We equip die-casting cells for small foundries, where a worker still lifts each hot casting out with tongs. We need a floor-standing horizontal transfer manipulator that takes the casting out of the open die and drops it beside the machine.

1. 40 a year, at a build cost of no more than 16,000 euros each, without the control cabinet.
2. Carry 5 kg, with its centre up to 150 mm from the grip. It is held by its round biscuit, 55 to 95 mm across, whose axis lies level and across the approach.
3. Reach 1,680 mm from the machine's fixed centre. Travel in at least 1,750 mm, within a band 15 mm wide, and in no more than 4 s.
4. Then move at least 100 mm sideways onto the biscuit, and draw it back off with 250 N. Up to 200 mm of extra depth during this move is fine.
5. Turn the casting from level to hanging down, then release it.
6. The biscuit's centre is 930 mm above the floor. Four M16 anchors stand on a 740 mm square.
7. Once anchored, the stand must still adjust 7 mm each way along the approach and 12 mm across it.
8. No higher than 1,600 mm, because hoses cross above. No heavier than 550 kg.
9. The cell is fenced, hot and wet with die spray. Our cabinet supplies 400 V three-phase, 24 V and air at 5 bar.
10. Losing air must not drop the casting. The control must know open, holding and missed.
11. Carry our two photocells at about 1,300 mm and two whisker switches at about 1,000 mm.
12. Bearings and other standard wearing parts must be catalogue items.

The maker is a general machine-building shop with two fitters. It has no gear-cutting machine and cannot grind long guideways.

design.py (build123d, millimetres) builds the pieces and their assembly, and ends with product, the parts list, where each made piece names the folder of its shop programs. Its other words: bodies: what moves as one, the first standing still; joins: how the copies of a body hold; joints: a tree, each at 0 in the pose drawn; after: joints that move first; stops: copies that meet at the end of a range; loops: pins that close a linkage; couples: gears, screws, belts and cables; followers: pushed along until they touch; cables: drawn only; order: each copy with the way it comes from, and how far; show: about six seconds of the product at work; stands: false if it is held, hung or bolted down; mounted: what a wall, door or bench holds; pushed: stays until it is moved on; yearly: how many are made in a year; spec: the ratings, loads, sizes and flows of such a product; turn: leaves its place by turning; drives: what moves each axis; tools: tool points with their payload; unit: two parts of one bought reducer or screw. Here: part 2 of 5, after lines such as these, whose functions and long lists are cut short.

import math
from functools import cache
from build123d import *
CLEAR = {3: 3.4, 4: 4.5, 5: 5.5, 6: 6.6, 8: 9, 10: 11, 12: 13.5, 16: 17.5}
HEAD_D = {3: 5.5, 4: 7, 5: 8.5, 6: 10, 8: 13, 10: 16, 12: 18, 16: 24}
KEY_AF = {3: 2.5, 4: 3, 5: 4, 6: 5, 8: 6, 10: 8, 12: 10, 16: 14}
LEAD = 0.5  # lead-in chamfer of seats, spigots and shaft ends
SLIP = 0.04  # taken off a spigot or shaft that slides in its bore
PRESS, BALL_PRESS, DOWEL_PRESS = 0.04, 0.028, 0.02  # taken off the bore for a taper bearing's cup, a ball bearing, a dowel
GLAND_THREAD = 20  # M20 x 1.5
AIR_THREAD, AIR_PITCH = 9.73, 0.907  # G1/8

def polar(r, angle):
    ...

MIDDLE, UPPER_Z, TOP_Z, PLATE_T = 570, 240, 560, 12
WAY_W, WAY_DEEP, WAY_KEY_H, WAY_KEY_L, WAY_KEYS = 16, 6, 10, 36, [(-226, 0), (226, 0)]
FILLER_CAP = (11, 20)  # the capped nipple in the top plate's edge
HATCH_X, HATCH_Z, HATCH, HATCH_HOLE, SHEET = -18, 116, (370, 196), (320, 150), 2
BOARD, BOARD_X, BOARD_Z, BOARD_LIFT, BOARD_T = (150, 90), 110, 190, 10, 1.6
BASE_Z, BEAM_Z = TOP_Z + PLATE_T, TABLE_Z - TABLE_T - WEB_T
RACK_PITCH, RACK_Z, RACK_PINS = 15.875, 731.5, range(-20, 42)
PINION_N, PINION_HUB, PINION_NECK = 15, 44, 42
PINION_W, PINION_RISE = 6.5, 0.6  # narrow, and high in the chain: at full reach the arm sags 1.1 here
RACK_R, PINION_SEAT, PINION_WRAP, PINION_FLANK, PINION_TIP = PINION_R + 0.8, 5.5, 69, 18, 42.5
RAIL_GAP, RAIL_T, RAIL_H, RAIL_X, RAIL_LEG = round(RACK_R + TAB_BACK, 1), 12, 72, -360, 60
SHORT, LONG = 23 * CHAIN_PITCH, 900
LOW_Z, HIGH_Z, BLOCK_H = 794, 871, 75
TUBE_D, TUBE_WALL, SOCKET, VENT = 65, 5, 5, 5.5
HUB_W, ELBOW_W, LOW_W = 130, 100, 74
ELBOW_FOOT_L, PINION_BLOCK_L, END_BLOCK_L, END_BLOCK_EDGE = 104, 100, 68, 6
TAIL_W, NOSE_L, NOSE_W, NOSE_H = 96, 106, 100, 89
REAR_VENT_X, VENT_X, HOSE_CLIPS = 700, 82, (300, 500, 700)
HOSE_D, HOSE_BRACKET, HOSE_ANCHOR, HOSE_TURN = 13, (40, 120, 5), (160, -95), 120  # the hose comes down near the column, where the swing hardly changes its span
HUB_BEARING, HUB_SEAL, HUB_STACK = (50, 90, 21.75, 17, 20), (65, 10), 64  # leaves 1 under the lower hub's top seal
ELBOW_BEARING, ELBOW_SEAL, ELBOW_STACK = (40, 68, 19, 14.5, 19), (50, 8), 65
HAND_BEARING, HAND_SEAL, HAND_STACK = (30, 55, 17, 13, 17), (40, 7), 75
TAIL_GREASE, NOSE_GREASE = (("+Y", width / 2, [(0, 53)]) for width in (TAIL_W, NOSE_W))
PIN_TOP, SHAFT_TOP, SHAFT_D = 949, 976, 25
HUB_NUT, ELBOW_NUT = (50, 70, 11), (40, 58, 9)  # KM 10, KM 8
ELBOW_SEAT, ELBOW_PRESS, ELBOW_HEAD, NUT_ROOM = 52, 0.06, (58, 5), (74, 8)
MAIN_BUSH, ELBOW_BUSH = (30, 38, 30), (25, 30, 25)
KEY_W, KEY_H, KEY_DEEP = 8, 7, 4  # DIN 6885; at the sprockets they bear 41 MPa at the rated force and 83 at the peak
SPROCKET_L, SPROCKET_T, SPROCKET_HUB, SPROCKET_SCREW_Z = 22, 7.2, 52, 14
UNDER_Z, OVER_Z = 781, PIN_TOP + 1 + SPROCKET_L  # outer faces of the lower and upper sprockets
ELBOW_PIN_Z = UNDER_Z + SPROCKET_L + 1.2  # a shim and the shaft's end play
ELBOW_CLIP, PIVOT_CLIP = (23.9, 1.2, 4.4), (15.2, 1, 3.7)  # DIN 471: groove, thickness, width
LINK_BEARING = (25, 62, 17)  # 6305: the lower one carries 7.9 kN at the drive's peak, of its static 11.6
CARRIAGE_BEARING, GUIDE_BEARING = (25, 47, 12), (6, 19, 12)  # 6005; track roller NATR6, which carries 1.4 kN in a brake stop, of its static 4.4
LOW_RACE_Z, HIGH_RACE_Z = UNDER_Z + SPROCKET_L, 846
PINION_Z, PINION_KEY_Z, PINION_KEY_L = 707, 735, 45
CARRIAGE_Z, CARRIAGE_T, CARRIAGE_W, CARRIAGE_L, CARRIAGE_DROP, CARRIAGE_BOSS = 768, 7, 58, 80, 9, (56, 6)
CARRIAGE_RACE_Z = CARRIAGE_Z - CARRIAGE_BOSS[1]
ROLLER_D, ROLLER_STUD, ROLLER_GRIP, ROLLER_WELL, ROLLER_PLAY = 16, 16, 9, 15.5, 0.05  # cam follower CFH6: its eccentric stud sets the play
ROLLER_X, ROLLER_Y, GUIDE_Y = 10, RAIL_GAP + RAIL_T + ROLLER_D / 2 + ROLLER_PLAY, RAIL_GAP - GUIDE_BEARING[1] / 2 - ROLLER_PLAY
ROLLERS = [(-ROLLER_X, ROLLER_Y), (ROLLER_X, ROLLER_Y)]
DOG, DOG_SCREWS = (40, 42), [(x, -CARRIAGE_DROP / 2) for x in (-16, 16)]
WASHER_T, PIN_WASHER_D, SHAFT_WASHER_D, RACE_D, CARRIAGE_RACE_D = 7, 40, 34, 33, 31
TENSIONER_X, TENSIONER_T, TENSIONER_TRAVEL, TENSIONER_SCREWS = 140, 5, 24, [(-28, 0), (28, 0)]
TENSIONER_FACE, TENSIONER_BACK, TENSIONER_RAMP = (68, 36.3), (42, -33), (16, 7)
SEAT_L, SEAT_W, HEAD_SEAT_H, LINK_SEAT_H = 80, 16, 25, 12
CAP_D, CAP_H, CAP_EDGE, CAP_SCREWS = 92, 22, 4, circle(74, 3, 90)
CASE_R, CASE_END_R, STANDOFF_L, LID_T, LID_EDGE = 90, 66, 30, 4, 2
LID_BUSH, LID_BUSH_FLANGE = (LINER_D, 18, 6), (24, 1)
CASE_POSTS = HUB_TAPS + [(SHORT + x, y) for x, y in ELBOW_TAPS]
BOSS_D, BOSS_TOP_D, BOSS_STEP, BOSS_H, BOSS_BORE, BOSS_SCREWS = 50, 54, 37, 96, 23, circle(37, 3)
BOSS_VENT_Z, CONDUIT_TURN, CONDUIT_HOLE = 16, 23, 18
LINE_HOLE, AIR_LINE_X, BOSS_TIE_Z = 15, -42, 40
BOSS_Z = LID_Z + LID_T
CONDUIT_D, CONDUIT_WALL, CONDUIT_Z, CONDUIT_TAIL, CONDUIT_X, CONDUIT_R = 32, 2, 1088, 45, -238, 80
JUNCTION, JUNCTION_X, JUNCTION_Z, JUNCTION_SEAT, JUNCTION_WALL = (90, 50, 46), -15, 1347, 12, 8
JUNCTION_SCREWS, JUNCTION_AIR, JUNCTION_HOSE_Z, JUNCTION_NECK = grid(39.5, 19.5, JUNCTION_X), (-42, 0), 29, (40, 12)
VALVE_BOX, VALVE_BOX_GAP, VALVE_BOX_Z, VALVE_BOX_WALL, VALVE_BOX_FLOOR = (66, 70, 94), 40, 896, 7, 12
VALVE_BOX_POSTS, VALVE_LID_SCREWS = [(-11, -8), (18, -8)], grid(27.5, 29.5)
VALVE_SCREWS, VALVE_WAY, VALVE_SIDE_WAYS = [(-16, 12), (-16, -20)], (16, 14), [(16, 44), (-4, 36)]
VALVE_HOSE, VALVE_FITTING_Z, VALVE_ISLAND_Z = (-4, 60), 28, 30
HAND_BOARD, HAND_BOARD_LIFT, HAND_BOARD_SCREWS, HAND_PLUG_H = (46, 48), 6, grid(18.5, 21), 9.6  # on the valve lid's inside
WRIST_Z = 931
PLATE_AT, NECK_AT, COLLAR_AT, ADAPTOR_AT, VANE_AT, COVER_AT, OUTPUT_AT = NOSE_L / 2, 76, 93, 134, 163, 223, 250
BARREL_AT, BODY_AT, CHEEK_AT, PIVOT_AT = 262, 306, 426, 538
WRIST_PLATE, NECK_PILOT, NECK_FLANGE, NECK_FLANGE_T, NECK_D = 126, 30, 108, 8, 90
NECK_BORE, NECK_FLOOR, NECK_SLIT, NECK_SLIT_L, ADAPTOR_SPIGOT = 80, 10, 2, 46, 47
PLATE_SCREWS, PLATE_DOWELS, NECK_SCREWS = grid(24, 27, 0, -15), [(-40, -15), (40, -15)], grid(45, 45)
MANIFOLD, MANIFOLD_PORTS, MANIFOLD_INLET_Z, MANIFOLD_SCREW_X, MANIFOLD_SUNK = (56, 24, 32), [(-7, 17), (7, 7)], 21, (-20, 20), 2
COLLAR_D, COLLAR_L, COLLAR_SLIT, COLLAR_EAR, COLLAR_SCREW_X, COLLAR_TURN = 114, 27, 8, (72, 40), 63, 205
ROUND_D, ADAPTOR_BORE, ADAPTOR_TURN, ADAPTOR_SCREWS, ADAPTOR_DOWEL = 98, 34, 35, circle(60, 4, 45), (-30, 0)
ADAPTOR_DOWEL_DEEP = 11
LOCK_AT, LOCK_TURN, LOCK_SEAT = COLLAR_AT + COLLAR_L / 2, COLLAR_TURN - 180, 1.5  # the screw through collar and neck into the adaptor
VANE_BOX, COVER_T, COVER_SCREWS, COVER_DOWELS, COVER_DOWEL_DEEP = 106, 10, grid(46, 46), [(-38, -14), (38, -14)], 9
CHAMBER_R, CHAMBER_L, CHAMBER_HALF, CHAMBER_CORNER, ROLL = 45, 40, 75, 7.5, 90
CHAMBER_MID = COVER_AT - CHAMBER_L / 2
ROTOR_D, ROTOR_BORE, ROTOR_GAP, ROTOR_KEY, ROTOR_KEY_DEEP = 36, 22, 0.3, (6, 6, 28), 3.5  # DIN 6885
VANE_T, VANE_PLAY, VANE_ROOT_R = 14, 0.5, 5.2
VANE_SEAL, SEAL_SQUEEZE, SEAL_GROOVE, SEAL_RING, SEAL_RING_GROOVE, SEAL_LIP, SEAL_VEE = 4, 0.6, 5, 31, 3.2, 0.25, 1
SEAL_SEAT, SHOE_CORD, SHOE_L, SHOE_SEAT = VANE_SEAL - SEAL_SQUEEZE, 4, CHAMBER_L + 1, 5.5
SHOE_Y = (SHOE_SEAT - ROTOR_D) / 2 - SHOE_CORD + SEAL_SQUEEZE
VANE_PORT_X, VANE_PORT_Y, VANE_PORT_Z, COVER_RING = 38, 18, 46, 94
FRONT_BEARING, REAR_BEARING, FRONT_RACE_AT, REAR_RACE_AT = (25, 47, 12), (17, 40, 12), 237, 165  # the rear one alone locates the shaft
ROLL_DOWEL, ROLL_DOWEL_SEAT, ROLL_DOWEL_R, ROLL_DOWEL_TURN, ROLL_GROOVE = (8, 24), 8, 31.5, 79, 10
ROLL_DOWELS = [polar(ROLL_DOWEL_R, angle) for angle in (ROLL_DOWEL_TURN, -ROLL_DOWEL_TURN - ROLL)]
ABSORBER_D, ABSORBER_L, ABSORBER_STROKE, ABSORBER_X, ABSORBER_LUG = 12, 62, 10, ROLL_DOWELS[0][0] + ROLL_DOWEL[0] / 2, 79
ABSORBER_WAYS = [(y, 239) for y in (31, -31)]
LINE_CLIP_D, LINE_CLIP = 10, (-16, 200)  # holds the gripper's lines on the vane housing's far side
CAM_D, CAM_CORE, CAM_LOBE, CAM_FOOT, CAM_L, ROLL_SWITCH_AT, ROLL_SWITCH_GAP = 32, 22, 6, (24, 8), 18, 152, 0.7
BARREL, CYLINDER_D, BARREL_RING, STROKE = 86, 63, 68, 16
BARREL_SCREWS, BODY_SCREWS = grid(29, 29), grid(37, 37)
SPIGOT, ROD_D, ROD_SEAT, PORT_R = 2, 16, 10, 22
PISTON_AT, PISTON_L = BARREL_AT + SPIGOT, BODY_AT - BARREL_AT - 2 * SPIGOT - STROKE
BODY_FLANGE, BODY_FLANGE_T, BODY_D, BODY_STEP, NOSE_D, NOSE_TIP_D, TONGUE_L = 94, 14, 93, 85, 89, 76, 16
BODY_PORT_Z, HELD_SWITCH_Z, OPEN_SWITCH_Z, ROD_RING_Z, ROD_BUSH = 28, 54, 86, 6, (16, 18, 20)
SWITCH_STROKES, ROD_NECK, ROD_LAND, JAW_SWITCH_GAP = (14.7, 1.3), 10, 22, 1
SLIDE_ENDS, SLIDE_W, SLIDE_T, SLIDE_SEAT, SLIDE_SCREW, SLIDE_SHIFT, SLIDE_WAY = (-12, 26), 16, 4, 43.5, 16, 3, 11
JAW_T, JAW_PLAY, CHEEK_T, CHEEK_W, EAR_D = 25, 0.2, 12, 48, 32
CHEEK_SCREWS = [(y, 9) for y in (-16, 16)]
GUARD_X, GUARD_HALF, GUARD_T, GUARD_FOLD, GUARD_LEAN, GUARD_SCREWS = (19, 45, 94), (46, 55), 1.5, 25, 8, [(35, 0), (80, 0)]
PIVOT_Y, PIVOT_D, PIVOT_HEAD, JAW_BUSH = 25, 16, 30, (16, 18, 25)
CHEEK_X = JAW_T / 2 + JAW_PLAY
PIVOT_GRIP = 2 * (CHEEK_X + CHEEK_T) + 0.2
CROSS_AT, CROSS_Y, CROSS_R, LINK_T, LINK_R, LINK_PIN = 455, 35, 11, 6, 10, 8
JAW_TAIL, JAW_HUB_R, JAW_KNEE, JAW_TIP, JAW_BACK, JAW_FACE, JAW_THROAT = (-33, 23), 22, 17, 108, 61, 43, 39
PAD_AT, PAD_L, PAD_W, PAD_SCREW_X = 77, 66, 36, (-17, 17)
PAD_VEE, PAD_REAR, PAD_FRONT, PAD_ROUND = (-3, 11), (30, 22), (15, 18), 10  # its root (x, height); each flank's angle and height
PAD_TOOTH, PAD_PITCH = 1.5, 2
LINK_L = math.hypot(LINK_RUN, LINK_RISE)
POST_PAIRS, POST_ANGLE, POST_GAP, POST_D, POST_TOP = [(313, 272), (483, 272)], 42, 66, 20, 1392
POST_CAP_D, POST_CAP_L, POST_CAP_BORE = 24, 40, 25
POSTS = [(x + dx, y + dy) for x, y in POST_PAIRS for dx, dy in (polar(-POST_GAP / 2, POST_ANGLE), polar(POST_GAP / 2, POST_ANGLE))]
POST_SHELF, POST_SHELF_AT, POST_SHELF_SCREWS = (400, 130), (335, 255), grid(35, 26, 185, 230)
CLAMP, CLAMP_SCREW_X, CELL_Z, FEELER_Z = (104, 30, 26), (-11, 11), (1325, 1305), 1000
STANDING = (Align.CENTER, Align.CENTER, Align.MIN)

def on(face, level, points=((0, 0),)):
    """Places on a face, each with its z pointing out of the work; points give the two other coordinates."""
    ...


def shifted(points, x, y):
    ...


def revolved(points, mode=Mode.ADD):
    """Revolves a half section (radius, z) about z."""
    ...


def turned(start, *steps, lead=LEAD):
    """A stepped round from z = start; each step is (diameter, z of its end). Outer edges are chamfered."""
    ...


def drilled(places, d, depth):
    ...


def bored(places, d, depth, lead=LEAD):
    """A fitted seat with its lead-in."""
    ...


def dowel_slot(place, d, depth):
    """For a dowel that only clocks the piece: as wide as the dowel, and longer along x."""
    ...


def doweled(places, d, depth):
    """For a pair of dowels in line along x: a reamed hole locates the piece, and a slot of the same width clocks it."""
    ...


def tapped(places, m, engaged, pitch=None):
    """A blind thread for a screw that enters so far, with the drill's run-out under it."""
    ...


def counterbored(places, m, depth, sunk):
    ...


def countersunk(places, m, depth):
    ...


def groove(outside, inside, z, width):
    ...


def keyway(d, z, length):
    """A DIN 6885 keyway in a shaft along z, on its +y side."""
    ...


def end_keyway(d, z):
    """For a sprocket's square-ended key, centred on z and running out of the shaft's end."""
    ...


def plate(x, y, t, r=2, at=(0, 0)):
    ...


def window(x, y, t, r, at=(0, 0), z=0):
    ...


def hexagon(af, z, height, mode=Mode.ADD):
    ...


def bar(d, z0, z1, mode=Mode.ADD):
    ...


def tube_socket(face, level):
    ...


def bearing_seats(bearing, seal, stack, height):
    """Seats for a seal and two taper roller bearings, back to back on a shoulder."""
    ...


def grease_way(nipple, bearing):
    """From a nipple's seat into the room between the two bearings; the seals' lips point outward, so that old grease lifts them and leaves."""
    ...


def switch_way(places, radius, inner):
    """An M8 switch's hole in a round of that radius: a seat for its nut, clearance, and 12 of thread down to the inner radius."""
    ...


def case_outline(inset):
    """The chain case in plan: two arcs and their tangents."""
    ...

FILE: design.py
def make_nose_block():
    with BuildPart() as p:
        Box(NOSE_L, NOSE_W, NOSE_H, align=STANDING)
        bearing_seats(HAND_BEARING, HAND_SEAL, HAND_STACK, NOSE_H)
        tube_socket("-X", -NOSE_L / 2)
        tapped(on("+Z", NOSE_H, CAP_SCREWS), 5, 9)
        tapped(on("+X", NOSE_L / 2, shifted(PLATE_SCREWS, 0, WRIST_Z - HIGH_Z)), 8, 11)
        bored(on("+X", NOSE_L / 2, shifted(PLATE_DOWELS, 0, WRIST_Z - HIGH_Z)), 8 - DOWEL_PRESS, 14)
        grease_way(NOSE_GREASE, HAND_BEARING)
    return p.part


def link_tube(span, first, second):
    """A tube along x between the sockets of two blocks of those lengths; each caller drills its vent for welding."""
    start, end = first / 2 - SOCKET, span - second / 2 + SOCKET
    with BuildSketch(Plane.YZ.offset(start), mode=Mode.PRIVATE) as ring:
        Circle(TUBE_D / 2)
        Circle(TUBE_D / 2 - TUBE_WALL, mode=Mode.SUBTRACT)
    extrude(ring.sketch, end - start)


def make_head_tube():
    with BuildPart() as p:
        link_tube(SHORT, HUB_W, ELBOW_W)
        drilled(on("-Z", -TUBE_D / 2, [(SHORT / 2, 0)]), VENT, 2 * TUBE_WALL)
    return p.part


def make_rear_tube():
    with BuildPart() as p:
        link_tube(LONG, HUB_W, END_BLOCK_L)
        drilled(on("+Y", TUBE_D / 2, [(REAR_VENT_X, 0)]), VENT, 2 * TUBE_WALL)
        drilled(on("-Y", -TUBE_D / 2, [(x, 0) for x in HOSE_CLIPS]), 5, 2 * TUBE_WALL)
    return p.part


def make_hose_bracket():  # about its clip's screw
    width, length, t = HOSE_BRACKET
    with BuildPart() as p:
        plate(width, length, t, 6, (0, (length - width) / 2))
        drilled(on("+Z", t), 5, t)
    return p.part


def make_inner_tube():
    with BuildPart() as p:
        link_tube(SHORT, ELBOW_FOOT_L, PINION_BLOCK_L)
        drilled(on("-Z", -TUBE_D / 2, [(VENT_X, 0)]), VENT, 2 * TUBE_WALL)
    return p.part


def make_outer_tube():
    with BuildPart() as p:
        link_tube(LONG - SHORT, PINION_BLOCK_L, END_BLOCK_L)
        drilled(on("-Z", -TUBE_D / 2, [(SHORT, 0)]), VENT, 2 * TUBE_WALL)
    return p.part


def make_hand_tube():
    with BuildPart() as p:
        link_tube(SHORT, TAIL_W, NOSE_L)
        drilled(on("-Z", -TUBE_D / 2, [(SHORT / 2, 0)]), VENT, 2 * TUBE_WALL)
    return p.part


def make_elbow_pin():  # pressed in from below: the front link rests on its head
    foot, top = ELBOW_PIN_Z - LOW_Z - BLOCK_H, PIN_TOP - LOW_Z - BLOCK_H
    gap, d = HIGH_Z - LOW_Z - BLOCK_H, ELBOW_BEARING[0]
    with BuildPart() as p:
        turned(foot, (ELBOW_HEAD[0], foot + ELBOW_HEAD[1]), (ELBOW_SEAT + ELBOW_PRESS, 0), (ELBOW_SEAL[0], gap + ELBOW_SEAL[1] + 1), (d, top), lead=1)
        groove(d, d - 2.4, gap + ELBOW_STACK - 3.5, 3.15)  # relief of the M40 x 1.5 thread
        bar(SHAFT_D + 2, foot, top, Mode.SUBTRACT)
        bored(on("+Z", top) + on("-Z", foot), *ELBOW_BUSH[1:])
    return p.part


def make_hand_pin():
    gap, d = HIGH_Z - LOW_Z - BLOCK_H, HAND_BEARING[0]
    foot, top = 0.5 - BLOCK_H, gap + HAND_STACK - 0.5
    with BuildPart() as p:
        turned(foot, (d - 0.02, 0), (HAND_SEAL[0], gap + HAND_SEAL[1] + 1), (d, top), lead=1)
        tapped(on("+Z", top) + on("-Z", foot), 10, 18)
    return p.part


def cone_spacer(d, bearing, seal, stack):
    """Between two cones, faced to their preload, so that the nut or screw is drawn up solid."""
    length = stack - seal[1] - 1 - 2 * bearing[4]
    turned(0, (d, length), lead=0.3)
    bored(on("+Z", length), bearing[0] + 0.1, length, 0.3)


def make_hub_sleeve():
    with BuildPart() as p:
        cone_spacer(60, HUB_BEARING, HUB_SEAL, HUB_STACK)
    return p.part


def make_elbow_sleeve():
    with BuildPart() as p:
        cone_spacer(48, ELBOW_BEARING, ELBOW_SEAL, ELBOW_STACK)
    return p.part


def make_hand_sleeve():
    with BuildPart() as p:
        cone_spacer(37, HAND_BEARING, HAND_SEAL, HAND_STACK)
    return p.part


def end_washer(d, m):
    turned(0, (d, WASHER_T))
    countersunk(on("+Z", WASHER_T), m, WASHER_T)


def make_pin_washer():
    with BuildPart() as p:
        end_washer(PIN_WASHER_D, 10)
    return p.part


def make_shaft_washer():
    with BuildPart() as p:
        end_washer(SHAFT_WASHER_D, 10)
    return p.part


def make_bearing_cap():
    with BuildPart() as p:
        bar(CAP_D, 0, CAP_H)
        fillet(p.edges().sort_by(Axis.Z)[-1], CAP_EDGE)
        chamfer(p.edges().sort_by(Axis.Z)[0], LEAD)
        drilled(on("-Z", 0), HAND_BEARING[1], CAP_H - 8)
        counterbored(on("+Z", CAP_H, CAP_SCREWS), 5, CAP_H, 6)
    return p.part


def make_elbow_shaft():
    length = OVER_Z - UNDER_Z
    with BuildPart() as p:
        turned(-3.5, (SHAFT_D - SLIP, length + 3.5))
        for z in (-ELBOW_CLIP[1] - 0.1, length):
            groove(SHAFT_D, ELBOW_CLIP[0], z, ELBOW_CLIP[1] + 0.1)
        for z in (0, length):
            end_keyway(SHAFT_D, z)
    return p.part


def make_pinion_shaft():
    head = HIGH_RACE_Z + LINK_BEARING[2] - PINION_Z
    with BuildPart() as p:
        turned(0.5, (SHAFT_D - SLIP, CARRIAGE_RACE_Z - PINION_Z - 1), (SHAFT_D, head), (RACE_D, head + 5))
        keyway(SHAFT_D, UNDER_Z + SPROCKET_L / 2 - PINION_Z, SPROCKET_L + KEY_W)
        keyway(SHAFT_D, PINION_KEY_Z - PINION_Z, PINION_KEY_L)
        tapped(on("-Z", 0.5), 10, 18)
    return p.part


def tooth_gap():
    """A roller's seat at +y, with two tangent, convex flanks."""
    with BuildSketch(mode=Mode.PRIVATE) as gap:
        with BuildLine():
            seat = CenterArc((0, RACK_R), PINION_SEAT, -90 - PINION_WRAP, 2 * PINION_WRAP)
            left, right = JernArc(seat @ 0, -(seat % 0), PINION_FLANK, 24), JernArc(seat @ 1, seat % 1, PINION_FLANK, -24)
            Polyline(left @ 1, (0, 2 * PINION_TIP), right @ 1)
        make_face()
    return gap.sketch


def make_pinion():
    """Its gaps fit the rollers on the straight and in the hook."""
    top, rim = CARRIAGE_RACE_Z - PINION_Z, RACK_Z + PINION_RISE - PINION_Z
    gap = tooth_gap()
    with BuildPart() as p:
        with BuildSketch(Plane.XY.offset(rim)):
            Circle(PINION_TIP)
            with PolarLocations(0, PINION_N):
                add(gap, mode=Mode.SUBTRACT)
        extrude(amount=PINION_W / 2, both=True)
        turned(2 - WASHER_T, (PINION_HUB, rim), (PINION_NECK, top - 2), (CARRIAGE_RACE_D, top), lead=0.3)
        bored(on("+Z", top), SHAFT_D, top, 0.3)
        hub_keyway(SHAFT_D, 0, top)
        bar(SHAFT_WASHER_D + 2, -WASHER_T, 0, Mode.SUBTRACT)
    return p.part


def race_spacer(d, length):
    turned(0, (d, length), lead=0.3)
    bored(on("+Z", length), SHAFT_D + 0.1, length, 0.3)


def make_bearing_spacer():
    with BuildPart() as p:
        race_spacer(RACE_D, HIGH_RACE_Z - LOW_RACE_Z - LINK_BEARING[2])
    return p.part


def make_carriage_spacer():
    with BuildPart() as p:
        race_spacer(CARRIAGE_RACE_D, UNDER_Z - CARRIAGE_RACE_Z - CARRIAGE_BEARING[2])
    return p.part


def make_carriage():  # its plate passes over the rail, and the followers stand in the block behind it
    block = CARRIAGE_L - RAIL_GAP - RAIL_T - 2
    with BuildPart() as p:
        plate(CARRIAGE_W, CARRIAGE_L + CARRIAGE_W / 2, CARRIAGE_T, 4, (0, (CARRIAGE_L - CARRIAGE_W / 2) / 2))
        plate(CARRIAGE_W, block, -CARRIAGE_DROP, 4, (0, CARRIAGE_L - block / 2))
        bar(CARRIAGE_BOSS[0], -CARRIAGE_BOSS[1], 0)
        drilled(on("+Z", CARRIAGE_T), CARRIAGE_BEARING[1] - 6, CARRIAGE_T)
        bored(on("-Z", -CARRIAGE_BOSS[1]), CARRIAGE_BEARING[1] - BALL_PRESS, CARRIAGE_BEARING[2])
        drilled(on("-Z", 0, [(0, GUIDE_Y)]), 6, CARRIAGE_T)
        bored(on("-Z", -CARRIAGE_DROP, ROLLERS), 6, ROLLER_GRIP, 0.3)
        drilled(on("+Z", CARRIAGE_T, ROLLERS), ROLLER_WELL, CARRIAGE_T + CARRIAGE_DROP - ROLLER_GRIP)
        tapped(on("+Y", CARRIAGE_L, DOG_SCREWS), 4, 6)
    return p.part


def make_switch_dog():
    with BuildPart() as p:
        plate(*DOG, SHEET, 2, (0, CARRIAGE_T - DOG[1] / 2))
        drilled(on("+Z", SHEET, DOG_SCREWS), CLEAR[4], SHEET)
    return p.part


def make_chain_tensioner():
    (x, y), (run, drop) = TENSIONER_FACE, TENSIONER_RAMP
    half = [TENSIONER_BACK, (x + run, y - 2 * drop), (x + run, y - drop), (x, y)]
    with BuildPart() as p:
        with BuildSketch() as flat:
            Polygon(*half, *[(-a, b) for a, b in reversed(half)], align=None)
            fillet(flat.vertices().group_by(Axis.Y)[-1], 40)
            with Locations(*shifted(TENSIONER_SCREWS, 0, -TENSIONER_TRAVEL / 2)):
                SlotCenterToCenter(TENSIONER_TRAVEL, CLEAR[6], rotation=90, mode=Mode.SUBTRACT)
        extrude(amount=TENSIONER_T)
    return p.part


def make_head_seat():  # for the tensioner
    with BuildPart() as p:
        plate(SEAT_L, SEAT_W, HEAD_SEAT_H, 0)
        tapped(on("+Z", HEAD_SEAT_H, TENSIONER_SCREWS), 6, 10)
    return p.part


def make_link_seat():  # for the tensioner
    with BuildPart() as p:
        plate(SEAT_L, SEAT_W, LINK_SEAT_H, 0)
        drilled(on("+Z", LINK_SEAT_H, TENSIONER_SCREWS), 6, LINK_SEAT_H)
    return p.part


# ---------------------------------------------------------------- chain case and conduit

def make_case_floor():
    with BuildPart() as p:
        extrude(case_outline(SHEET + 0.5), SHEET)
        drilled(on("+Z", SHEET), HUB_NUT[1] + 4, SHEET)
        drilled(on("+Z", SHEET, [(SHORT, 0)]), ELBOW_BEARING[0] + 4, SHEET)
        drilled(on("+Z", SHEET, CASE_POSTS), CLEAR[5], SHEET)
        window(SEAT_L + 6, SEAT_W + 10, SHEET, 2, (TENSIONER_X, 0))
    return p.part


def make_case_skirt():
    with BuildPart() as p:
        extrude(case_outline(0), STANDOFF_L)
        extrude(case_outline(SHEET), STANDOFF_L, mode=Mode.SUBTRACT)
    return p.part


def make_case_lid():
    with BuildPart() as p:
        extrude(case_outline(0), LID_T)
        fillet(p.edges().group_by(Axis.Z)[-1], LID_EDGE)
        bored(on("-Z", 0), LID_BUSH[1], LID_T, 0.3)
        countersunk(on("+Z", LID_T, CASE_POSTS), 5, LID_T)
        countersunk([Rot(0, 0, CONDUIT_TURN) * place for place in on("-Z", 0, BOSS_SCREWS)], 5, LID_T)
    return p.part


def make_conduit_boss():
    with BuildPart() as p:
        turned(0, (BOSS_D, BOSS_STEP), (BOSS_TOP_D, BOSS_H), lead=1)
        bar(BOSS_BORE, 0, BOSS_H, Mode.SUBTRACT)
        with Locations((0, 0, CONDUIT_Z - BOSS_Z)):
            Cylinder(CONDUIT_D / 2, 2 * BOSS_D, rotation=(0, 90, 0), mode=Mode.SUBTRACT)
        drilled(on("-X", -BOSS_D / 2, [(0, BOSS_VENT_Z)]), LINE_HOLE, BOSS_D / 2)  # for the air line
        tapped(on("-Z", 0, BOSS_SCREWS), 5, 8)
    return p.part


def make_conduit():
    with BuildPart() as p:
        with BuildLine(Plane.XZ):
            FilletPolyline((CONDUIT_TAIL, 0), (CONDUIT_X, 0), (CONDUIT_X, JUNCTION_Z + JUNCTION_SEAT - CONDUIT_Z), radius=CONDUIT_R)
        with BuildSketch(Plane.YZ.offset(CONDUIT_TAIL)):
            Circle(CONDUIT_D / 2)
            Circle(CONDUIT_D / 2 - CONDUIT_WALL, mode=Mode.SUBTRACT)
        sweep()
        drilled(on("-Z", -CONDUIT_D / 2), CONDUIT_HOLE, CONDUIT_D / 2)
    return p.part


def make_junction_box():
    x, y, height = JUNCTION
    floor = JUNCTION_SEAT + 3
    with BuildPart() as p:
        turned(-JUNCTION_NECK[1], (JUNCTION_NECK[0], 1))
        plate(x, y, height, 0, (JUNCTION_X, 0))
        window(x - 2 * JUNCTION_WALL, y - 2 * JUNCTION_WALL, height, 8, (JUNCTION_X, 0), floor)
        drilled(on("-Z", 0), CONDUIT_D - 8, floor)
        bored(on("-Z", -JUNCTION_NECK[1]), CONDUIT_D + 0.2, JUNCTION_NECK[1] + JUNCTION_SEAT)
        drilled(on("+X", JUNCTION_X + x / 2, [(0, JUNCTION_SEAT / 2)]), 6, x / 4)
        drilled(on("-X", JUNCTION_X - x / 2, [(0, JUNCTION_HOSE_Z)]), GLAND_THREAD, JUNCTION_WALL + 4)
        drilled(on("-Z", 0, [JUNCTION_AIR]), AIR_THREAD, floor + 1)
        tapped(on("+Z", height, JUNCTION_SCREWS), 4, 8)
    return p.part


def make_junction_lid():
    with BuildPart() as p:
        plate(*JUNCTION[:2], SHEET, 2, (JUNCTION_X, 0))
        drilled(on("+Z", SHEET, JUNCTION_SCREWS), CLEAR[4], SHEET)
    return p.part


def make_valve_box():
    """Its z points away from the hand, its x up."""
    x, y, length = VALVE_BOX
    with BuildPart() as p:
        Box(x, y, length, align=STANDING)
        window(x - 2 * VALVE_BOX_WALL, y - 2 * VALVE_BOX_WALL, length, 10, z=VALVE_BOX_FLOOR)
        counterbored(on("+Z", VALVE_BOX_FLOOR, VALVE_BOX_POSTS), 6, VALVE_BOX_FLOOR, 6.5)
        drilled(on("-Z", 0, [VALVE_WAY]), LINE_HOLE, VALVE_BOX_FLOOR)
        drilled(on("-Z", 0, VALVE_SCREWS), 4, VALVE_BOX_FLOOR)
        drilled(on("+Y", y / 2, [VALVE_HOSE]), GLAND_THREAD, VALVE_BOX_WALL + 3)
        drilled(on("+Y", y / 2, VALVE_SIDE_WAYS), LINE_HOLE, VALVE_BOX_WALL + 8)
        drilled(on("+X", x / 2, [(0, VALVE_FITTING_Z)]) + on("-X", -x / 2, [(0, VALVE_FITTING_Z)]), AIR_THREAD, VALVE_BOX_WALL)
        tapped(on("+Z", length, VALVE_LID_SCREWS), 4, 8)
    return p.part


def make_valve_lid():
    with BuildPart() as p:
        plate(*VALVE_BOX[:2], SHEET)
        drilled(on("+Z", SHEET, VALVE_LID_SCREWS), CLEAR[4], SHEET)
        drilled(on("+Z", SHEET, HAND_BOARD_SCREWS), 4.2, SHEET)  # for the clinch standoffs
    return p.part


def make_hand_board():
    with BuildPart() as p:
        plate(*HAND_BOARD, BOARD_T, 0)
        drilled(on("+Z", BOARD_T, HAND_BOARD_SCREWS), 3.2, BOARD_T)
    return p.part


# ---------------------------------------------------------------- wrist: z along its axis, y up

def make_wrist_plate():
    t = NECK_AT - PLATE_AT
    with BuildPart() as p:
        Box(WRIST_PLATE, WRIST_PLATE, t, align=STANDING)
        bored(on("+Z", t), NECK_PILOT, 5)
        counterbored(on("+Z", t, PLATE_SCREWS), 8, t, 9)
        doweled(on("+Z", t, PLATE_DOWELS), 8, t)
        drilled(on("+Z", t, NECK_SCREWS), 8, t)
        tapped(on("+Y", WRIST_PLATE / 2, [(x, t / 2) for x in MANIFOLD_SCREW_X]), 5, 8)
    return p.part


def make_manifold():
    x, y, length = MANIFOLD
    with BuildPart() as p:
        plate(x, y, length, 0, (0, y / 2))
        for port_x, port_y in MANIFOLD_PORTS:
            outlet, inlet = on("+Z", length, [(port_x, port_y)]), on("+X", x / 2, [(port_y, MANIFOLD_INLET_Z)])
            drilled(outlet, 4.2, length - MANIFOLD_INLET_Z + 4)
            drilled(inlet, 4.2, x / 2 - port_x + 4)
            tapped(outlet + inlet, 5, 4)
        counterbored(on("+Y", y, [(x, (NECK_AT - PLATE_AT) / 2) for x in MANIFOLD_SCREW_X]), 5, y, MANIFOLD_SUNK)
    return p.part


def radial(angle, radius, z):
    return [Rot(0, 0, angle) * place for place in on("+X", radius, [(0, z)])]


def make_neck():
    """Slit in four, so that the collar closes it on the adaptor's spigot."""
    length = ADAPTOR_AT - NECK_AT
    with BuildPart() as p:
        turned(-4, (NECK_PILOT - SLIP, 1), (NECK_D, length))
        plate(NECK_FLANGE, NECK_FLANGE, NECK_FLANGE_T, 5)
        bored(on("+Z", length), NECK_BORE, length - NECK_FLOOR)
        for size in ((NECK_FLANGE, NECK_SLIT), (NECK_SLIT, NECK_FLANGE)):
            window(*size, NECK_SLIT_L, 0, z=length - NECK_SLIT_L)
        bored([Rot(0, 0, ADAPTOR_TURN) * place for place in on("-Z", 0, [ADAPTOR_DOWEL])], 6 - DOWEL_PRESS, NECK_FLOOR)
        drilled(radial(LOCK_TURN, NECK_D / 2, LOCK_AT - NECK_AT), CLEAR[6], NECK_D - NECK_BORE)
        drilled(on("+Z", NECK_FLANGE_T, NECK_SCREWS), CLEAR[8], NECK_FLANGE_T)
    return p.part


def make_collar():
    reach, width = COLLAR_EAR
    with BuildPart() as p:
        with BuildSketch() as flat:
            Circle(COLLAR_D / 2)
            Rectangle(reach, width, align=(Align.MIN, Align.CENTER))
            fillet(flat.vertices().filter_by_position(Axis.X, COLLAR_D / 4, COLLAR_D / 2).filter_by(lambda v: abs(v.Y) > 1), 6)
        extrude(amount=COLLAR_L)
        bored(on("+Z", COLLAR_L), NECK_D, COLLAR_L)
        window(reach, COLLAR_SLIT, COLLAR_L, 0, (reach, 0))
        drilled(on("+Y", width / 2, [(COLLAR_SCREW_X, COLLAR_L / 2)]), 8, width / 2)
        drilled(on("-Y", -width / 2 - 1, [(COLLAR_SCREW_X, COLLAR_L / 2)]), CLEAR[8], width / 2)
        counterbored(on("-X", -COLLAR_D / 2, [(0, COLLAR_L / 2)]), 6, COLLAR_D - NECK_D, LOCK_SEAT)
    return p.part


def make_adaptor():
    """The roll switches stand on its +x and -y sides."""
    length = VANE_AT - ADAPTOR_AT
    with BuildPart() as p:
        turned(-ADAPTOR_SPIGOT, (NECK_BORE - SLIP, 0), (ROUND_D, length), (REAR_BEARING[1] - BALL_PRESS - SLIP, REAR_RACE_AT - ADAPTOR_AT - 0.1))
        bar(ADAPTOR_BORE, -ADAPTOR_SPIGOT, length + 2, Mode.SUBTRACT)
        counterbored(on("-Z", -ADAPTOR_SPIGOT, ADAPTOR_SCREWS), 6, ADAPTOR_SPIGOT + length, ADAPTOR_SPIGOT + length - 23)
        dowel_slot(on("-Z", -ADAPTOR_SPIGOT, [ADAPTOR_DOWEL])[0], 6, ADAPTOR_DOWEL_DEEP)  # radial, as the spigot centres the piece
        tapped(radial(LOCK_TURN - ADAPTOR_TURN, NECK_BORE / 2, LOCK_AT - ADAPTOR_AT), 6, 10)
        for angle in (0, -ROLL):
            switch_way(radial(angle, ROUND_D / 2, ROLL_SWITCH_AT - ADAPTOR_AT), ROUND_D / 2, ADAPTOR_BORE / 2)
    return p.part

def make_roll_cam():  # clamps the rear bearing; its lobe faces one roll switch at each end of the roll
    with BuildPart() as p:
        bar(CAM_FOOT[0], 0, CAM_FOOT[1])
        chamfer(p.edges().sort_by(Axis.Z)[0], LEAD)
        with BuildSketch(Plane.XY.offset(CAM_FOOT[1])) as flat:
            Circle(CAM_CORE / 2)
            Rectangle(CAM_D, CAM_LOBE, align=(Align.MIN, Align.CENTER))
            Circle(CAM_D / 2, mode=Mode.INTERSECT)
            fillet(flat.vertices().filter_by_position(Axis.X, 0, CAM_CORE / 2), 3.2)
        extrude(amount=CAM_L - CAM_FOOT[1])
        countersunk(on("+Z", CAM_L), 8, CAM_L)
    return p.part


def chamber_outline():
    """The vane sweeps a quarter turn about +y, and stops short of the walls; the air ports open behind it."""
    with BuildSketch(mode=Mode.PRIVATE) as outline:
        far = 2 * CHAMBER_R
        Polygon((0, 0), polar(far, 90 - CHAMBER_HALF), (0, far), polar(far, 90 + CHAMBER_HALF), align=None)
        Circle(CHAMBER_R, mode=Mode.INTERSECT)
        fillet(outline.vertices().filter_by(lambda v: v.Y > 1), CHAMBER_CORNER)
        Circle(ROTOR_D / 2 + ROTOR_GAP)
    return outline.sketch


def make_vane_housing():
    length, seat = COVER_AT - VANE_AT, REAR_RACE_AT + REAR_BEARING[2] - VANE_AT
    with BuildPart() as p:
        Box(VANE_BOX, VANE_BOX, length, align=STANDING)
        extrude(Pos(0, 0, length - CHAMBER_L) * chamber_outline(), CHAMBER_L, mode=Mode.SUBTRACT)
        bar(ROTOR_BORE + 1, 0, length, Mode.SUBTRACT)
        bored(on("-Z", 0), REAR_BEARING[1] - BALL_PRESS, seat)
        drilled(on("-Z", seat), REAR_BEARING[1] - 7, 1)
        drilled(on("+Z", length, [(0, SHOE_Y)]), SHOE_SEAT, CHAMBER_L)  # its cord parts the two sides behind the rotor, from end ring to end ring
        groove(COVER_RING + 5.4, COVER_RING, length - 1.5, 1.5)
        tapped([Rot(0, 0, ADAPTOR_TURN) * place for place in on("-Z", 0, ADAPTOR_SCREWS)], 6, 12)
        tapped(on("+Z", length, COVER_SCREWS), 6, 15)
        bored(on("+Z", length, COVER_DOWELS), 6 - DOWEL_PRESS, 13)
        ports = on("+Y", VANE_BOX / 2, [(x, VANE_PORT_Z) for x in (-VANE_PORT_X, VANE_PORT_X)])
        drilled(ports, 4.2, VANE_BOX / 2 - VANE_PORT_Y)
        tapped(ports, 5, 4)
        tapped(on("+X", VANE_BOX / 2, shifted([LINE_CLIP], 0, -VANE_AT)), 5, 6.5)
    return p.part


def roll_groove():
    """Where the two dowels run."""
    with BuildSketch(mode=Mode.PRIVATE) as outline:
        SlotArc(Edge.make_circle(ROLL_DOWEL_R, start_angle=ROLL_DOWEL_TURN, end_angle=360 - ROLL_DOWEL_TURN), ROLL_GROOVE)
    return outline.sketch


def make_vane_cover():
    """The front bearing's outer ring floats in it, 0.5 off the floor."""
    length, floor = OUTPUT_AT - 1 - COVER_AT, FRONT_RACE_AT - 0.5 - COVER_AT
    with BuildPart() as p:
        with BuildSketch() as boss:
            Circle(ROUND_D / 2)
            Rectangle(VANE_BOX / 2, ABSORBER_LUG, align=(Align.MIN, Align.CENTER))  # takes the shock absorbers
            fillet(boss.vertices().filter_by_position(Axis.X, 1, ROUND_D / 2 - 1), 9.5)
        extrude(amount=length)
        plate(VANE_BOX, VANE_BOX, COVER_T, 0)
        bored(on("+Z", length), FRONT_BEARING[1], length - floor)
        drilled(on("+Z", length), FRONT_BEARING[1] - 8, length - floor + 1)
        drilled(on("+Z", length), ROTOR_BORE + 1, length)
        extrude(up(COVER_T) * roll_groove(), length, (0, 0, 1), mode=Mode.SUBTRACT)
        tapped(on("+X", VANE_BOX / 2, shifted(ABSORBER_WAYS, 0, -COVER_AT)), ABSORBER_D, VANE_BOX / 2 - ABSORBER_X, 1)
        drilled(on("+Z", COVER_T, COVER_SCREWS), CLEAR[6], COVER_T)
        doweled(on("-Z", 0, COVER_DOWELS), 6, COVER_DOWEL_DEEP)
    return p.part


def make_vane_shaft():
    """z = 0 at the flange's back; the keyway lies under the vane."""
    t, end = BARREL_AT - OUTPUT_AT, REAR_RACE_AT + 0.5 - OUTPUT_AT
    with BuildPart() as p:
        turned(end, (REAR_BEARING[0], REAR_RACE_AT + REAR_BEARING[2] - OUTPUT_AT), (ROTOR_BORE - SLIP, FRONT_RACE_AT - OUTPUT_AT), (FRONT_BEARING[0], -1),
               (FRONT_BEARING[0] + 6, 0), (ROUND_D, t), (CYLINDER_D - SLIP, t + SPIGOT))
        with BuildSketch(Plane((*polar(ROTOR_BORE / 2 - ROTOR_KEY_DEEP, 90 - ROLL / 2), CHAMBER_MID - OUTPUT_AT), (0, 0, 1), (*polar(1, 90 - ROLL / 2), 0))):
            SlotOverall(ROTOR_KEY[2], ROTOR_KEY[0])
        extrude(amount=ROTOR_KEY[1], mode=Mode.SUBTRACT)
        tapped(on("-Z", end), 8, 12)
        counterbored(on("-Z", 0, BARREL_SCREWS), 6, t, 6.5)
        bored(on("-Z", 0, ROLL_DOWELS), ROLL_DOWEL[0] - DOWEL_PRESS, ROLL_DOWEL_SEAT, 0.3)
        port = on("+X", ROUND_D / 2, [(0, t / 2)])
        drilled(port, 4.2, ROUND_D / 2 - PORT_R + 2)
        drilled(port, 10.5, 1)
        tapped(port, 5, 5)
        drilled(on("+Z", t + SPIGOT, [(PORT_R, 0)]), 3.4, t / 2 + SPIGOT)
    return p.part


def make_vane():  # one piece with its hub; it slides on the key, and its seal centres it between floor and cover
    half, seat = CHAMBER_L / 2 - VANE_PLAY, CHAMBER_L / 2 - SEAL_SEAT
    with BuildPart() as p:
        with BuildSketch() as flat:
            Rectangle(VANE_T, CHAMBER_R, align=(Align.CENTER, Align.MIN))
            Circle(CHAMBER_R - VANE_PLAY, mode=Mode.INTERSECT)
            Circle(ROTOR_D / 2)
            fillet(flat.vertices().filter_by_position(Axis.Y, 1, ROTOR_D / 2), VANE_ROOT_R)
        extrude(amount=half, both=True)
        for z in (seat, -half):
            groove(SEAL_RING + 2 * SEAL_RING_GROOVE, SEAL_RING, z, half - seat)
        extrude(seal_frame(VANE_SEAL), SEAL_GROOVE / 2, both=True, mode=Mode.SUBTRACT)
        bored(on("+Z", half) + on("-Z", -half), ROTOR_BORE, half)
        hub_keyway(ROTOR_BORE, -half, half)
    return p.part


def seal_frame(height):
    """A U of that height on the floor of the vane's groove, seen along x."""
    foot, reach, seat = (SEAL_RING + ROTOR_D) / 4, CHAMBER_R - SEAL_SEAT, CHAMBER_L / 2 - SEAL_SEAT
    with BuildSketch(Plane.YZ, mode=Mode.PRIVATE) as frame:
        with Locations((foot, 0)):
            Rectangle(reach + height - foot, 2 * (seat + height), align=(Align.MIN, Align.CENTER))
            Rectangle(reach - foot, 2 * seat, align=(Align.MIN, Align.CENTER), mode=Mode.SUBTRACT)
    return frame.sketch


def make_vane_seal():  # twin lips round the vane, in one piece with a ring at each end of the hub; drawn free, squeezed 15 % in place
    tip, end, half = CHAMBER_R + SEAL_SQUEEZE, CHAMBER_L / 2 + SEAL_SQUEEZE, VANE_SEAL / 2 - SEAL_LIP
    with BuildPart() as p:
        extrude(seal_frame(VANE_SEAL), VANE_SEAL / 2, both=True)
        with BuildSketch():
            Polygon((-half, tip), (0, tip - SEAL_VEE), (half, tip), align=None)
        extrude(amount=end, both=True, mode=Mode.SUBTRACT)
        with BuildSketch(Plane.XZ):
            Polygon((-half, end), (0, end - SEAL_VEE), (half, end), align=None)
            mirror(about=Plane.XZ)
        extrude(amount=-tip, mode=Mode.SUBTRACT)
        for z in (end - VANE_SEAL, -end):
            revolved([(SEAL_RING / 2, z), (ROTOR_D / 2, z), (ROTOR_D / 2, z + VANE_SEAL), (SEAL_RING / 2, z + VANE_SEAL)])
    return p.part


# ---------------------------------------------------------------- gripper

def make_barrel():
    length = BODY_AT - BARREL_AT
    with BuildPart() as p:
        plate(BARREL, BARREL, length, 6)
        bored(on("+Z", length), CYLINDER_D, length, 1)
        for z in (0, length - 1.5):
            groove(BARREL_RING + 5.4, BARREL_RING, z, 1.5)
        tapped(on("-Z", 0, BARREL_SCREWS), 6, 10.5)
        tapped(on("+Z", length, BODY_SCREWS), 6, 11)
    return p.part


def make_piston():  # its bosses end the stroke, and leave the ports open
    with BuildPart() as p:
        turned(0, (30, 1), (CYLINDER_D - 0.1, PISTON_L - 1), (30, PISTON_L))
        groove(CYLINDER_D, CYLINDER_D - 5.8, PISTON_L / 2 - 2.35, 4.7)
        bored(on("+Z", PISTON_L), ROD_D, ROD_SEAT)
        drilled(on("+Z", PISTON_L - ROD_SEAT), 13, 1.5)  # for the O-ring round the screw
        countersunk(on("-Z", 0), 8, PISTON_L)
    return p.part


def make_grip_rod():  # the first jaw switch watches the rear edge of the land between the necks, the second the front edge of the front neck
    start = PISTON_AT + PISTON_L - ROD_SEAT
    length = CROSS_AT - CROSS_R + 5 - start
    shut, opened = (BODY_AT + z - stroke - start for z, stroke in zip((HELD_SWITCH_Z, OPEN_SWITCH_Z), SWITCH_STROKES))
    with BuildPart() as p:
        turned(0, (ROD_D - SLIP, length))
        groove(ROD_D, ROD_NECK, shut - 12, 12)
        groove(ROD_D, ROD_NECK, shut + ROD_LAND, opened - shut - ROD_LAND)
        tapped(on("-Z", 0) + on("+Z", length), 8, 14)
    return p.part


def slide_seats():
    """On the gripper's body, under each jaw switch; x points at the slide's screw."""
    return [Plane((0, SLIDE_SEAT, HELD_SWITCH_Z), (0, 0, 1), (0, 1, 0)), Plane((SLIDE_SEAT, 0, OPEN_SWITCH_Z), (0, 0, -1), (1, 0, 0))]


def slide_outline(shift=0, play=0):
    with BuildSketch(mode=Mode.PRIVATE) as outline:
        with Locations((sum(SLIDE_ENDS) / 2, 0)):
            SlotOverall(SLIDE_ENDS[1] - SLIDE_ENDS[0] + 2 * shift + play, SLIDE_W + play)
    return outline.sketch


def make_switch_slide():
    with BuildPart() as p:
        extrude(slide_outline(), SLIDE_T)
        drilled(on("+Z", SLIDE_T), 8, SLIDE_T)  # M8 x 1
        with BuildSketch():
            with Locations((SLIDE_SCREW, 0)):
                SlotCenterToCenter(2 * SLIDE_SHIFT, CLEAR[4])
        extrude(amount=SLIDE_T, mode=Mode.SUBTRACT)
    return p.part


def make_gripper_body():
    length, top = CHEEK_AT - BODY_AT, BODY_D / 2
    with BuildPart() as p:
        turned(-SPIGOT, (CYLINDER_D - SLIP, 1), (BODY_D, BODY_STEP), (NOSE_D, length))
        revolved([(NOSE_TIP_D / 2, length), (NOSE_D / 2, length - 14), (NOSE_D, length - 14), (NOSE_D, length)], Mode.SUBTRACT)
        plate(BODY_FLANGE, BODY_FLANGE, BODY_FLANGE_T, 10)
        with Locations((0, 0, length)):
            Box(JAW_T + 2 * JAW_PLAY, CHEEK_W, TONGUE_L, align=STANDING)
        bar(ROD_D + 0.5, -SPIGOT, length + TONGUE_L, Mode.SUBTRACT)
        groove(ROD_D + 4.1, ROD_D, ROD_RING_Z - 1.575, 3.15)
        bored(on("+Z", length + TONGUE_L), *ROD_BUSH[1:])
        drilled(on("+Z", BODY_FLANGE_T, BODY_SCREWS), CLEAR[6], BODY_FLANGE_T)
        bored(on("+X", CHEEK_X, shifted(CHEEK_SCREWS, 0, length)), 8, 2 * CHEEK_X)
        port = on("+Y", top, [(0, BODY_PORT_Z)])
        drilled(port, 4.2, top - PORT_R + 2)
        drilled(port, 10.5, 1)
        tapped(port, 5, 5)
        drilled(on("-Z", -SPIGOT, [(0, PORT_R)]), 3.4, BODY_PORT_Z + SPIGOT)
        for seat in slide_seats():
            extrude(seat * slide_outline(SLIDE_SHIFT, 0.4), SLIDE_T, mode=Mode.SUBTRACT)
            with BuildSketch(seat):
                SlotCenterToCenter(2 * SLIDE_SHIFT, SLIDE_WAY)
            extrude(amount=SLIDE_WAY / 2 - SLIDE_SEAT, mode=Mode.SUBTRACT)
            tapped([seat.location * Pos(SLIDE_SCREW, 0)], 4, 7.2)
    return p.part


def make_cheek():
    """The gripper's flat pieces lie with x along the wrist's axis."""
    reach = PIVOT_AT - CHEEK_AT
    pivots = [(reach, y) for y in (-PIVOT_Y, PIVOT_Y)]
    with BuildPart() as p:
        with BuildSketch() as flat:
            Rectangle(reach + 8, CHEEK_W, align=(Align.MIN, Align.CENTER))
            with Locations(*pivots):
                Circle(EAR_D / 2)
            fillet(flat.vertices().filter_by_position(Axis.X, 1, reach + 9), 6)
        extrude(amount=CHEEK_T)
        bored(on("+Z", CHEEK_T, pivots), PIVOT_D, CHEEK_T)
        bored(on("+Z", CHEEK_T, [(x, y) for y, x in CHEEK_SCREWS]), 8, CHEEK_T)  # for the fitted bolts
        tapped(on("+Z", CHEEK_T, GUARD_SCREWS), 4, 6.5)
    return p.part


def guard_outline():
    (rear, knee, front), (low, high) = GUARD_X, GUARD_HALF
    return [(rear, -low), (knee, -high), (front, -high), (front, high), (knee, high), (rear, low)]


def make_link_guard():
    """Its middle lies on the cheek; its wings lean toward the links."""
    reach, drop = polar(GUARD_HALF[1], GUARD_LEAN)
    with BuildPart() as p:
        with BuildSketch(Plane.YZ, mode=Mode.PRIVATE) as side:
            with BuildLine():
                FilletPolyline(*shifted([(-GUARD_FOLD - reach, -drop), (-GUARD_FOLD, 0), (GUARD_FOLD, 0), (GUARD_FOLD + reach, -drop)], 0, GUARD_T / 2), radius=1.5 * GUARD_T)
            trace(line_width=GUARD_T)
        extrude(side.sketch, GUARD_X[2], (1, 0, 0))
        with BuildSketch():
            Polygon(*guard_outline(), align=None)
        extrude(amount=drop, both=True, mode=Mode.INTERSECT)
        drilled(on("+Z", GUARD_T, GUARD_SCREWS), CLEAR[4], GUARD_T)
    return p.part


def make_crosshead():
    with BuildPart() as p:
        with BuildSketch():
            SlotCenterToCenter(2 * CROSS_Y, 2 * CROSS_R, rotation=90)
        extrude(amount=JAW_T)
        bored(on("+Z", JAW_T, [(0, -CROSS_Y), (0, CROSS_Y)]), LINK_PIN + 0.03, JAW_T)
        bored(on("-X", -CROSS_R, [(0, JAW_T / 2)]), ROD_D, 5)
        drilled(on("+X", CROSS_R, [(0, JAW_T / 2)]), CLEAR[8], 2 * CROSS_R)
    return p.part


def make_jaw_link():
    with BuildPart() as p:
        with BuildSketch():
            with Locations((LINK_L / 2, 0)):
                SlotCenterToCenter(LINK_L, 2 * LINK_R)
        extrude(amount=LINK_T)
        bored(on("+Z", LINK_T, [(0, 0), (LINK_L, 0)]), LINK_PIN - DOWEL_PRESS, LINK_T, 0.3)
    return p.part


def make_jaw():
    """About its pivot."""
    tail_top = Vector(JAW_TAIL) + polar(CROSS_R, 117)
    with BuildPart() as p:
        with BuildSketch() as flat:
            Polygon(Vector(JAW_TAIL) + polar(CROSS_R, 220), polar(JAW_HUB_R, 220), polar(JAW_HUB_R, -20), (JAW_THROAT, JAW_FACE), (JAW_TIP, JAW_FACE), (JAW_TIP, JAW_BACK), (JAW_KNEE, JAW_BACK), tail_top, align=None)
            fillet(flat.vertices().sort_by_distance((JAW_THROAT, JAW_FACE, 0))[0], 6)
            Circle(JAW_HUB_R)
            with Locations(JAW_TAIL):
                Circle(CROSS_R)
        extrude(amount=JAW_T)
        bored(on("+Z", JAW_T), JAW_BUSH[1], JAW_T)
        bored(on("+Z", JAW_T, [JAW_TAIL]), LINK_PIN + 0.03, JAW_T)
        counterbored(on("+Y", JAW_BACK, [(PAD_AT + x, JAW_T / 2) for x in PAD_SCREW_X]), 8, JAW_BACK - JAW_FACE, 6)
    return p.part


def pad_vee(beyond=0):
    """The vee's rear end, root and front end; its flanks run on for so much beyond the pad."""
    x, root = PAD_VEE
    rear, front = ((x + side * (height + beyond - root) / math.tan(math.radians(angle)), -height - beyond) for side, (angle, height) in ((-1, PAD_REAR), (1, PAD_FRONT)))
    return [rear, (x, -root), front]


PAD_TEETH = [(k + 0.25) * PAD_PITCH for k in range(PAD_W // 2 // PAD_PITCH)]


def make_jaw_pad():
    """Its back lies on y = 0. Saw teeth run along the vee, half of them facing each way, and bite across the line of pull."""
    with BuildPart() as p:
        with BuildSketch() as flat:
            Polygon((-PAD_L / 2, 0), (-PAD_L / 2, -PAD_REAR[1]), *pad_vee(), (PAD_L / 2, -PAD_FRONT[1]), (PAD_L / 2, 0), align=None)
            fillet(flat.vertices().sort_by_distance((*pad_vee()[1], 0))[0], PAD_ROUND)
        extrude(amount=PAD_W / 2, both=True)
        with BuildLine(mode=Mode.PRIVATE) as vee:
            FilletPolyline(*pad_vee(3), radius=PAD_ROUND)
        with BuildSketch(Plane(pad_vee(3)[0], (0, 0, 1), (*polar(1, PAD_REAR[0]), 0)), mode=Mode.PRIVATE) as gap:
            Polygon((0, 0.2), (0, -PAD_TOOTH), (PAD_TOOTH + 0.2, 0.2), align=None)
        cutter = sweep(gap.sketch, vee.line, mode=Mode.PRIVATE)
        for side, tool in ((1, cutter), (-1, mirror(cutter, Plane.XY, Mode.PRIVATE))):
            with Locations(*[(0, 0, side * z) for z in PAD_TEETH]):
                add(tool, mode=Mode.SUBTRACT)
        tapped(on("+Y", 0, [(x, 0) for x in PAD_SCREW_X]), 8, 8)
    return p.part


def make_jaw_pivot():
    with BuildPart() as p:
        turned(-PIVOT_GRIP - 4, (PIVOT_D - SLIP, 0), (PIVOT_HEAD, 4))
        groove(PIVOT_D, PIVOT_CLIP[0], -PIVOT_GRIP - PIVOT_CLIP[1] - 0.1, PIVOT_CLIP[1] + 0.1)
    return p.part


# ---------------------------------------------------------------- sensor posts

def make_post_shelf():
    with BuildPart() as p:
        plate(*POST_SHELF, PLATE_T, 10)
        drilled(on("+Z", PLATE_T, shifted(POST_SHELF_SCREWS + POSTS, -POST_SHELF_AT[0], -POST_SHELF_AT[1])), CLEAR[10], PLATE_T)
    return p.part


def make_post():
    with BuildPart() as p:
        bar(POST_D, 0, POST_TOP - POST_CAP_L + POST_CAP_BORE - BASE_Z)
        tapped(on("-Z", 0), 10, 18)
    return p.part


def make_post_cap():
    with BuildPart() as p:
        turned(0, (POST_CAP_D, POST_CAP_L))
        bored(on("-Z", 0), POST_D + 0.1, POST_CAP_BORE)
    return p.part


def make_post_clamp():
    length, width, height = CLAMP
    with BuildPart() as p:
        Box(length, width, height)
        bored(on("+Z", height / 2, [(-POST_GAP / 2, 0), (POST_GAP / 2, 0)]), POST_D + 0.2, height)
        drilled(on("+X", length / 2) + on("-X", -length / 2), 6, (length - POST_GAP) / 2)
        drilled(on("+Y", width / 2, [(x, 0) for x in CLAMP_SCREW_X]), 5, width)
    return p.part


# ---------------------------------------------------------------- bought parts

@cache
def cap_screw(m, length):
    with BuildPart() as p:
        revolved([(0, -length), (m / 2 - 0.4, -length), (m / 2, 0.4 - length), (m / 2, 0), (HEAD_D[m] / 2, 0), (HEAD_D[m] / 2, 0.9 * m), (HEAD_D[m] / 2 - 0.1 * m, m), (0, m)])
        hexagon(KEY_AF[m], 0.45 * m, m, Mode.SUBTRACT)
    return p.part


@cache
def flat_screw(m, length):
    with BuildPart() as p:
        revolved([(0, -length), (m / 2 - 0.4, -length), (m / 2, 0.4 - length), (m / 2, -0.62 * m), (1.12 * m, 0), (0, 0)])
        hexagon(KEY_AF[m] - 1 - (m > 8), -0.44 * m, m, Mode.SUBTRACT)
    return p.part


@cache
def button_screw(m, length):
    with BuildPart() as p:
        revolved([(0, -length), (m / 2 - 0.4, -length), (m / 2, 0.4 - length), (m / 2, 0), (0.95 * m, 0), (0.95 * m, 0.1 * m), (0.75 * m, 0.35 * m), (0.4 * m, 0.55 * m), (0, 0.55 * m)])
        hexagon({3: 2, 4: 2.5, 5: 3, 6: 4}[m], 0.22 * m, m, Mode.SUBTRACT)
    return p.part


@cache
def set_screw(m, length):
    with BuildPart() as p:
        turned(-length, (m, 0), lead=0.1 * m)
        hexagon(m / 2, -0.6 * m, m, Mode.SUBTRACT)
    return p.part


@cache
def hex_nut(m, af, height):
    with BuildPart() as p:
        hexagon(af, 0, height)
        revolved([(m / 2, 0), (af / 2, 0), (0.58 * af, 0.05 * af), (0.58 * af, height - 0.05 * af), (af / 2, height), (m / 2, height)], Mode.INTERSECT)
    return p.part


@cache
def ring(bore, outside, length):
    """A washer or shim."""
    with BuildPart() as p:
        bar(outside, 0, length)
        bar(bore, 0, length, Mode.SUBTRACT)
    return p.part


@cache
def bush(bore, outside, length):
    with BuildPart() as p:
        turned(0, (outside, length), lead=0.4)
        bar(bore, 0, length, Mode.SUBTRACT)
    return p.part


@cache
def pin(d, length):
    with BuildPart() as p:
        turned(0, (d, length), lead=0.08 * d)
    return p.part


@cache
def rod(m, length):
    with BuildPart() as p:
        turned(-length, (m, 0), lead=0.08 * m)
    return p.part


@cache
def parallel_key(width, height, length):
    with BuildPart() as p:
        with BuildSketch():
            SlotOverall(length, width)
        extrude(amount=height)
    return p.part


@cache
def sprocket_key():
    with BuildPart() as p:
        Box(SPROCKET_L, KEY_W, KEY_H, align=STANDING)
    return p.part


@cache
def fitted_bolt():
    with BuildPart() as p:
        turned(-61, (6, -52.6), (4.6, -50), (8, 0), (13, 5.5), lead=0.3)
        hexagon(4, 2.2, 4, Mode.SUBTRACT)
    return p.part


@cache
def grease_nipple():
    with BuildPart() as p:
        revolved([(0, -5.5), (2.4, -5.5), (3, -4.9), (3, 3), (2.45, 4.4), (2.45, 5.8), (3.25, 6.8), (3.25, 7.9), (1.6, 10.5), (0, 10.5)])
        hexagon(7, 0, 3)
        bar(2.5, -5.5, 3, Mode.SUBTRACT)
    return p.part


def make_filler_nipple():
    with BuildPart() as p:
        add(grease_nipple())
        turned(3, FILLER_CAP, lead=1.5)
    return p.part


def make_way_tenon():
    with BuildPart() as p:
        add(parallel_key(WAY_W, WAY_KEY_H, WAY_KEY_L))
        counterbored(on("+Z", WAY_KEY_H), 5, WAY_KEY_H, 6)
    return p.part


def make_tube_plug():
    with BuildPart() as p:
        turned(-12, (CONDUIT_D - 2 * CONDUIT_WALL + 0.09, 0), (CONDUIT_D, 3))
        bar(CONDUIT_D - 8, -12, 0, Mode.SUBTRACT)
    return p.part


@cache
def circlip(groove_d, t, width):
    with BuildPart() as p:
        with BuildSketch():
            with Locations((0, 0.2 * width)):
                Circle(groove_d / 2 + 0.8 * width)
            with Locations(*[(x, -groove_d / 2 - 1.2) for x in (-3.8, 3.8)]):
                Circle(2.3)
                Circle(0.9, mode=Mode.SUBTRACT)
            Circle(groove_d / 2, mode=Mode.SUBTRACT)
            Rectangle(3.6, groove_d, align=(Align.CENTER, Align.MAX), mode=Mode.SUBTRACT)
        extrude(amount=t)
    return p.part


@cache
def o_ring(bore, cord):
    with BuildPart() as p:
        Torus((bore + cord) / 2, cord / 2)
    return p.part


@cache
def shaft_seal(shaft, width, outside):
    """Its lip and its open side face -z, away from the bearing."""
    a, b = shaft / 2, outside / 2
    with BuildPart() as p:
        revolved([(a + 1, width), (b, width), (b, 0), (b - 1.5, 0), (b - 1.5, width - 2), (a + 3, width - 2), (a + 3, 1), (a, 1), (a, 2)])
    return p.part


@cache
def taper_cup(bore, outside, width, cup, cone):
    """Its back lies on z = 0."""
    b, rise = outside / 2, (outside - bore) / 2
    with BuildPart() as p:
        revolved([(b - 0.42 * rise, 0), (b - 1, 0), (b, 1), (b, cup), (b - 0.15 * rise, cup)])
    return p.part


@cache
def taper_cone(bore, outside, width, cup, cone):
    """With its rollers and cage; its back lies on z = width."""
    a, b, rise = bore / 2, outside / 2, (outside - bore) / 2
    race = lambda z: b - 0.42 * rise + 0.27 * rise * z / cup - 0.03
    with BuildPart() as p:
        revolved([(a, width - cone), (a + 0.3 * rise, width - cone), (a + 0.3 * rise, 2), (race(2), 2), (race(cup), cup), (race(cup) - 0.5, width - 2.5), (a + 0.5 * rise, width - 2.5), (a + 0.5 * rise, width), (a + 1, width), (a, width - 1)])
    return p.part


@cache
def inner_race(bore, outside, width):
    a, b = bore / 2, bore / 2 + 0.16 * (outside - bore)
    with BuildPart() as p:
        revolved([(a, 0.5), (a + 0.5, 0), (b, 0), (b, width), (a + 0.5, width), (a, width - 0.5)])
    return p.part


@cache
def outer_race(bore, outside, width):
    """With its balls and seals."""
    a, b = bore / 2 + 0.16 * (outside - bore) + 0.03, outside / 2
    land = b - 0.16 * (outside - bore)
    with BuildPart() as p:
        revolved([(a, 0.3), (land, 0.3), (land, 0), (b - 0.5, 0), (b, 0.5), (b, width - 0.5), (b - 0.5, width), (land, width), (land, width - 0.3), (a, width - 0.3)])
    return p.part
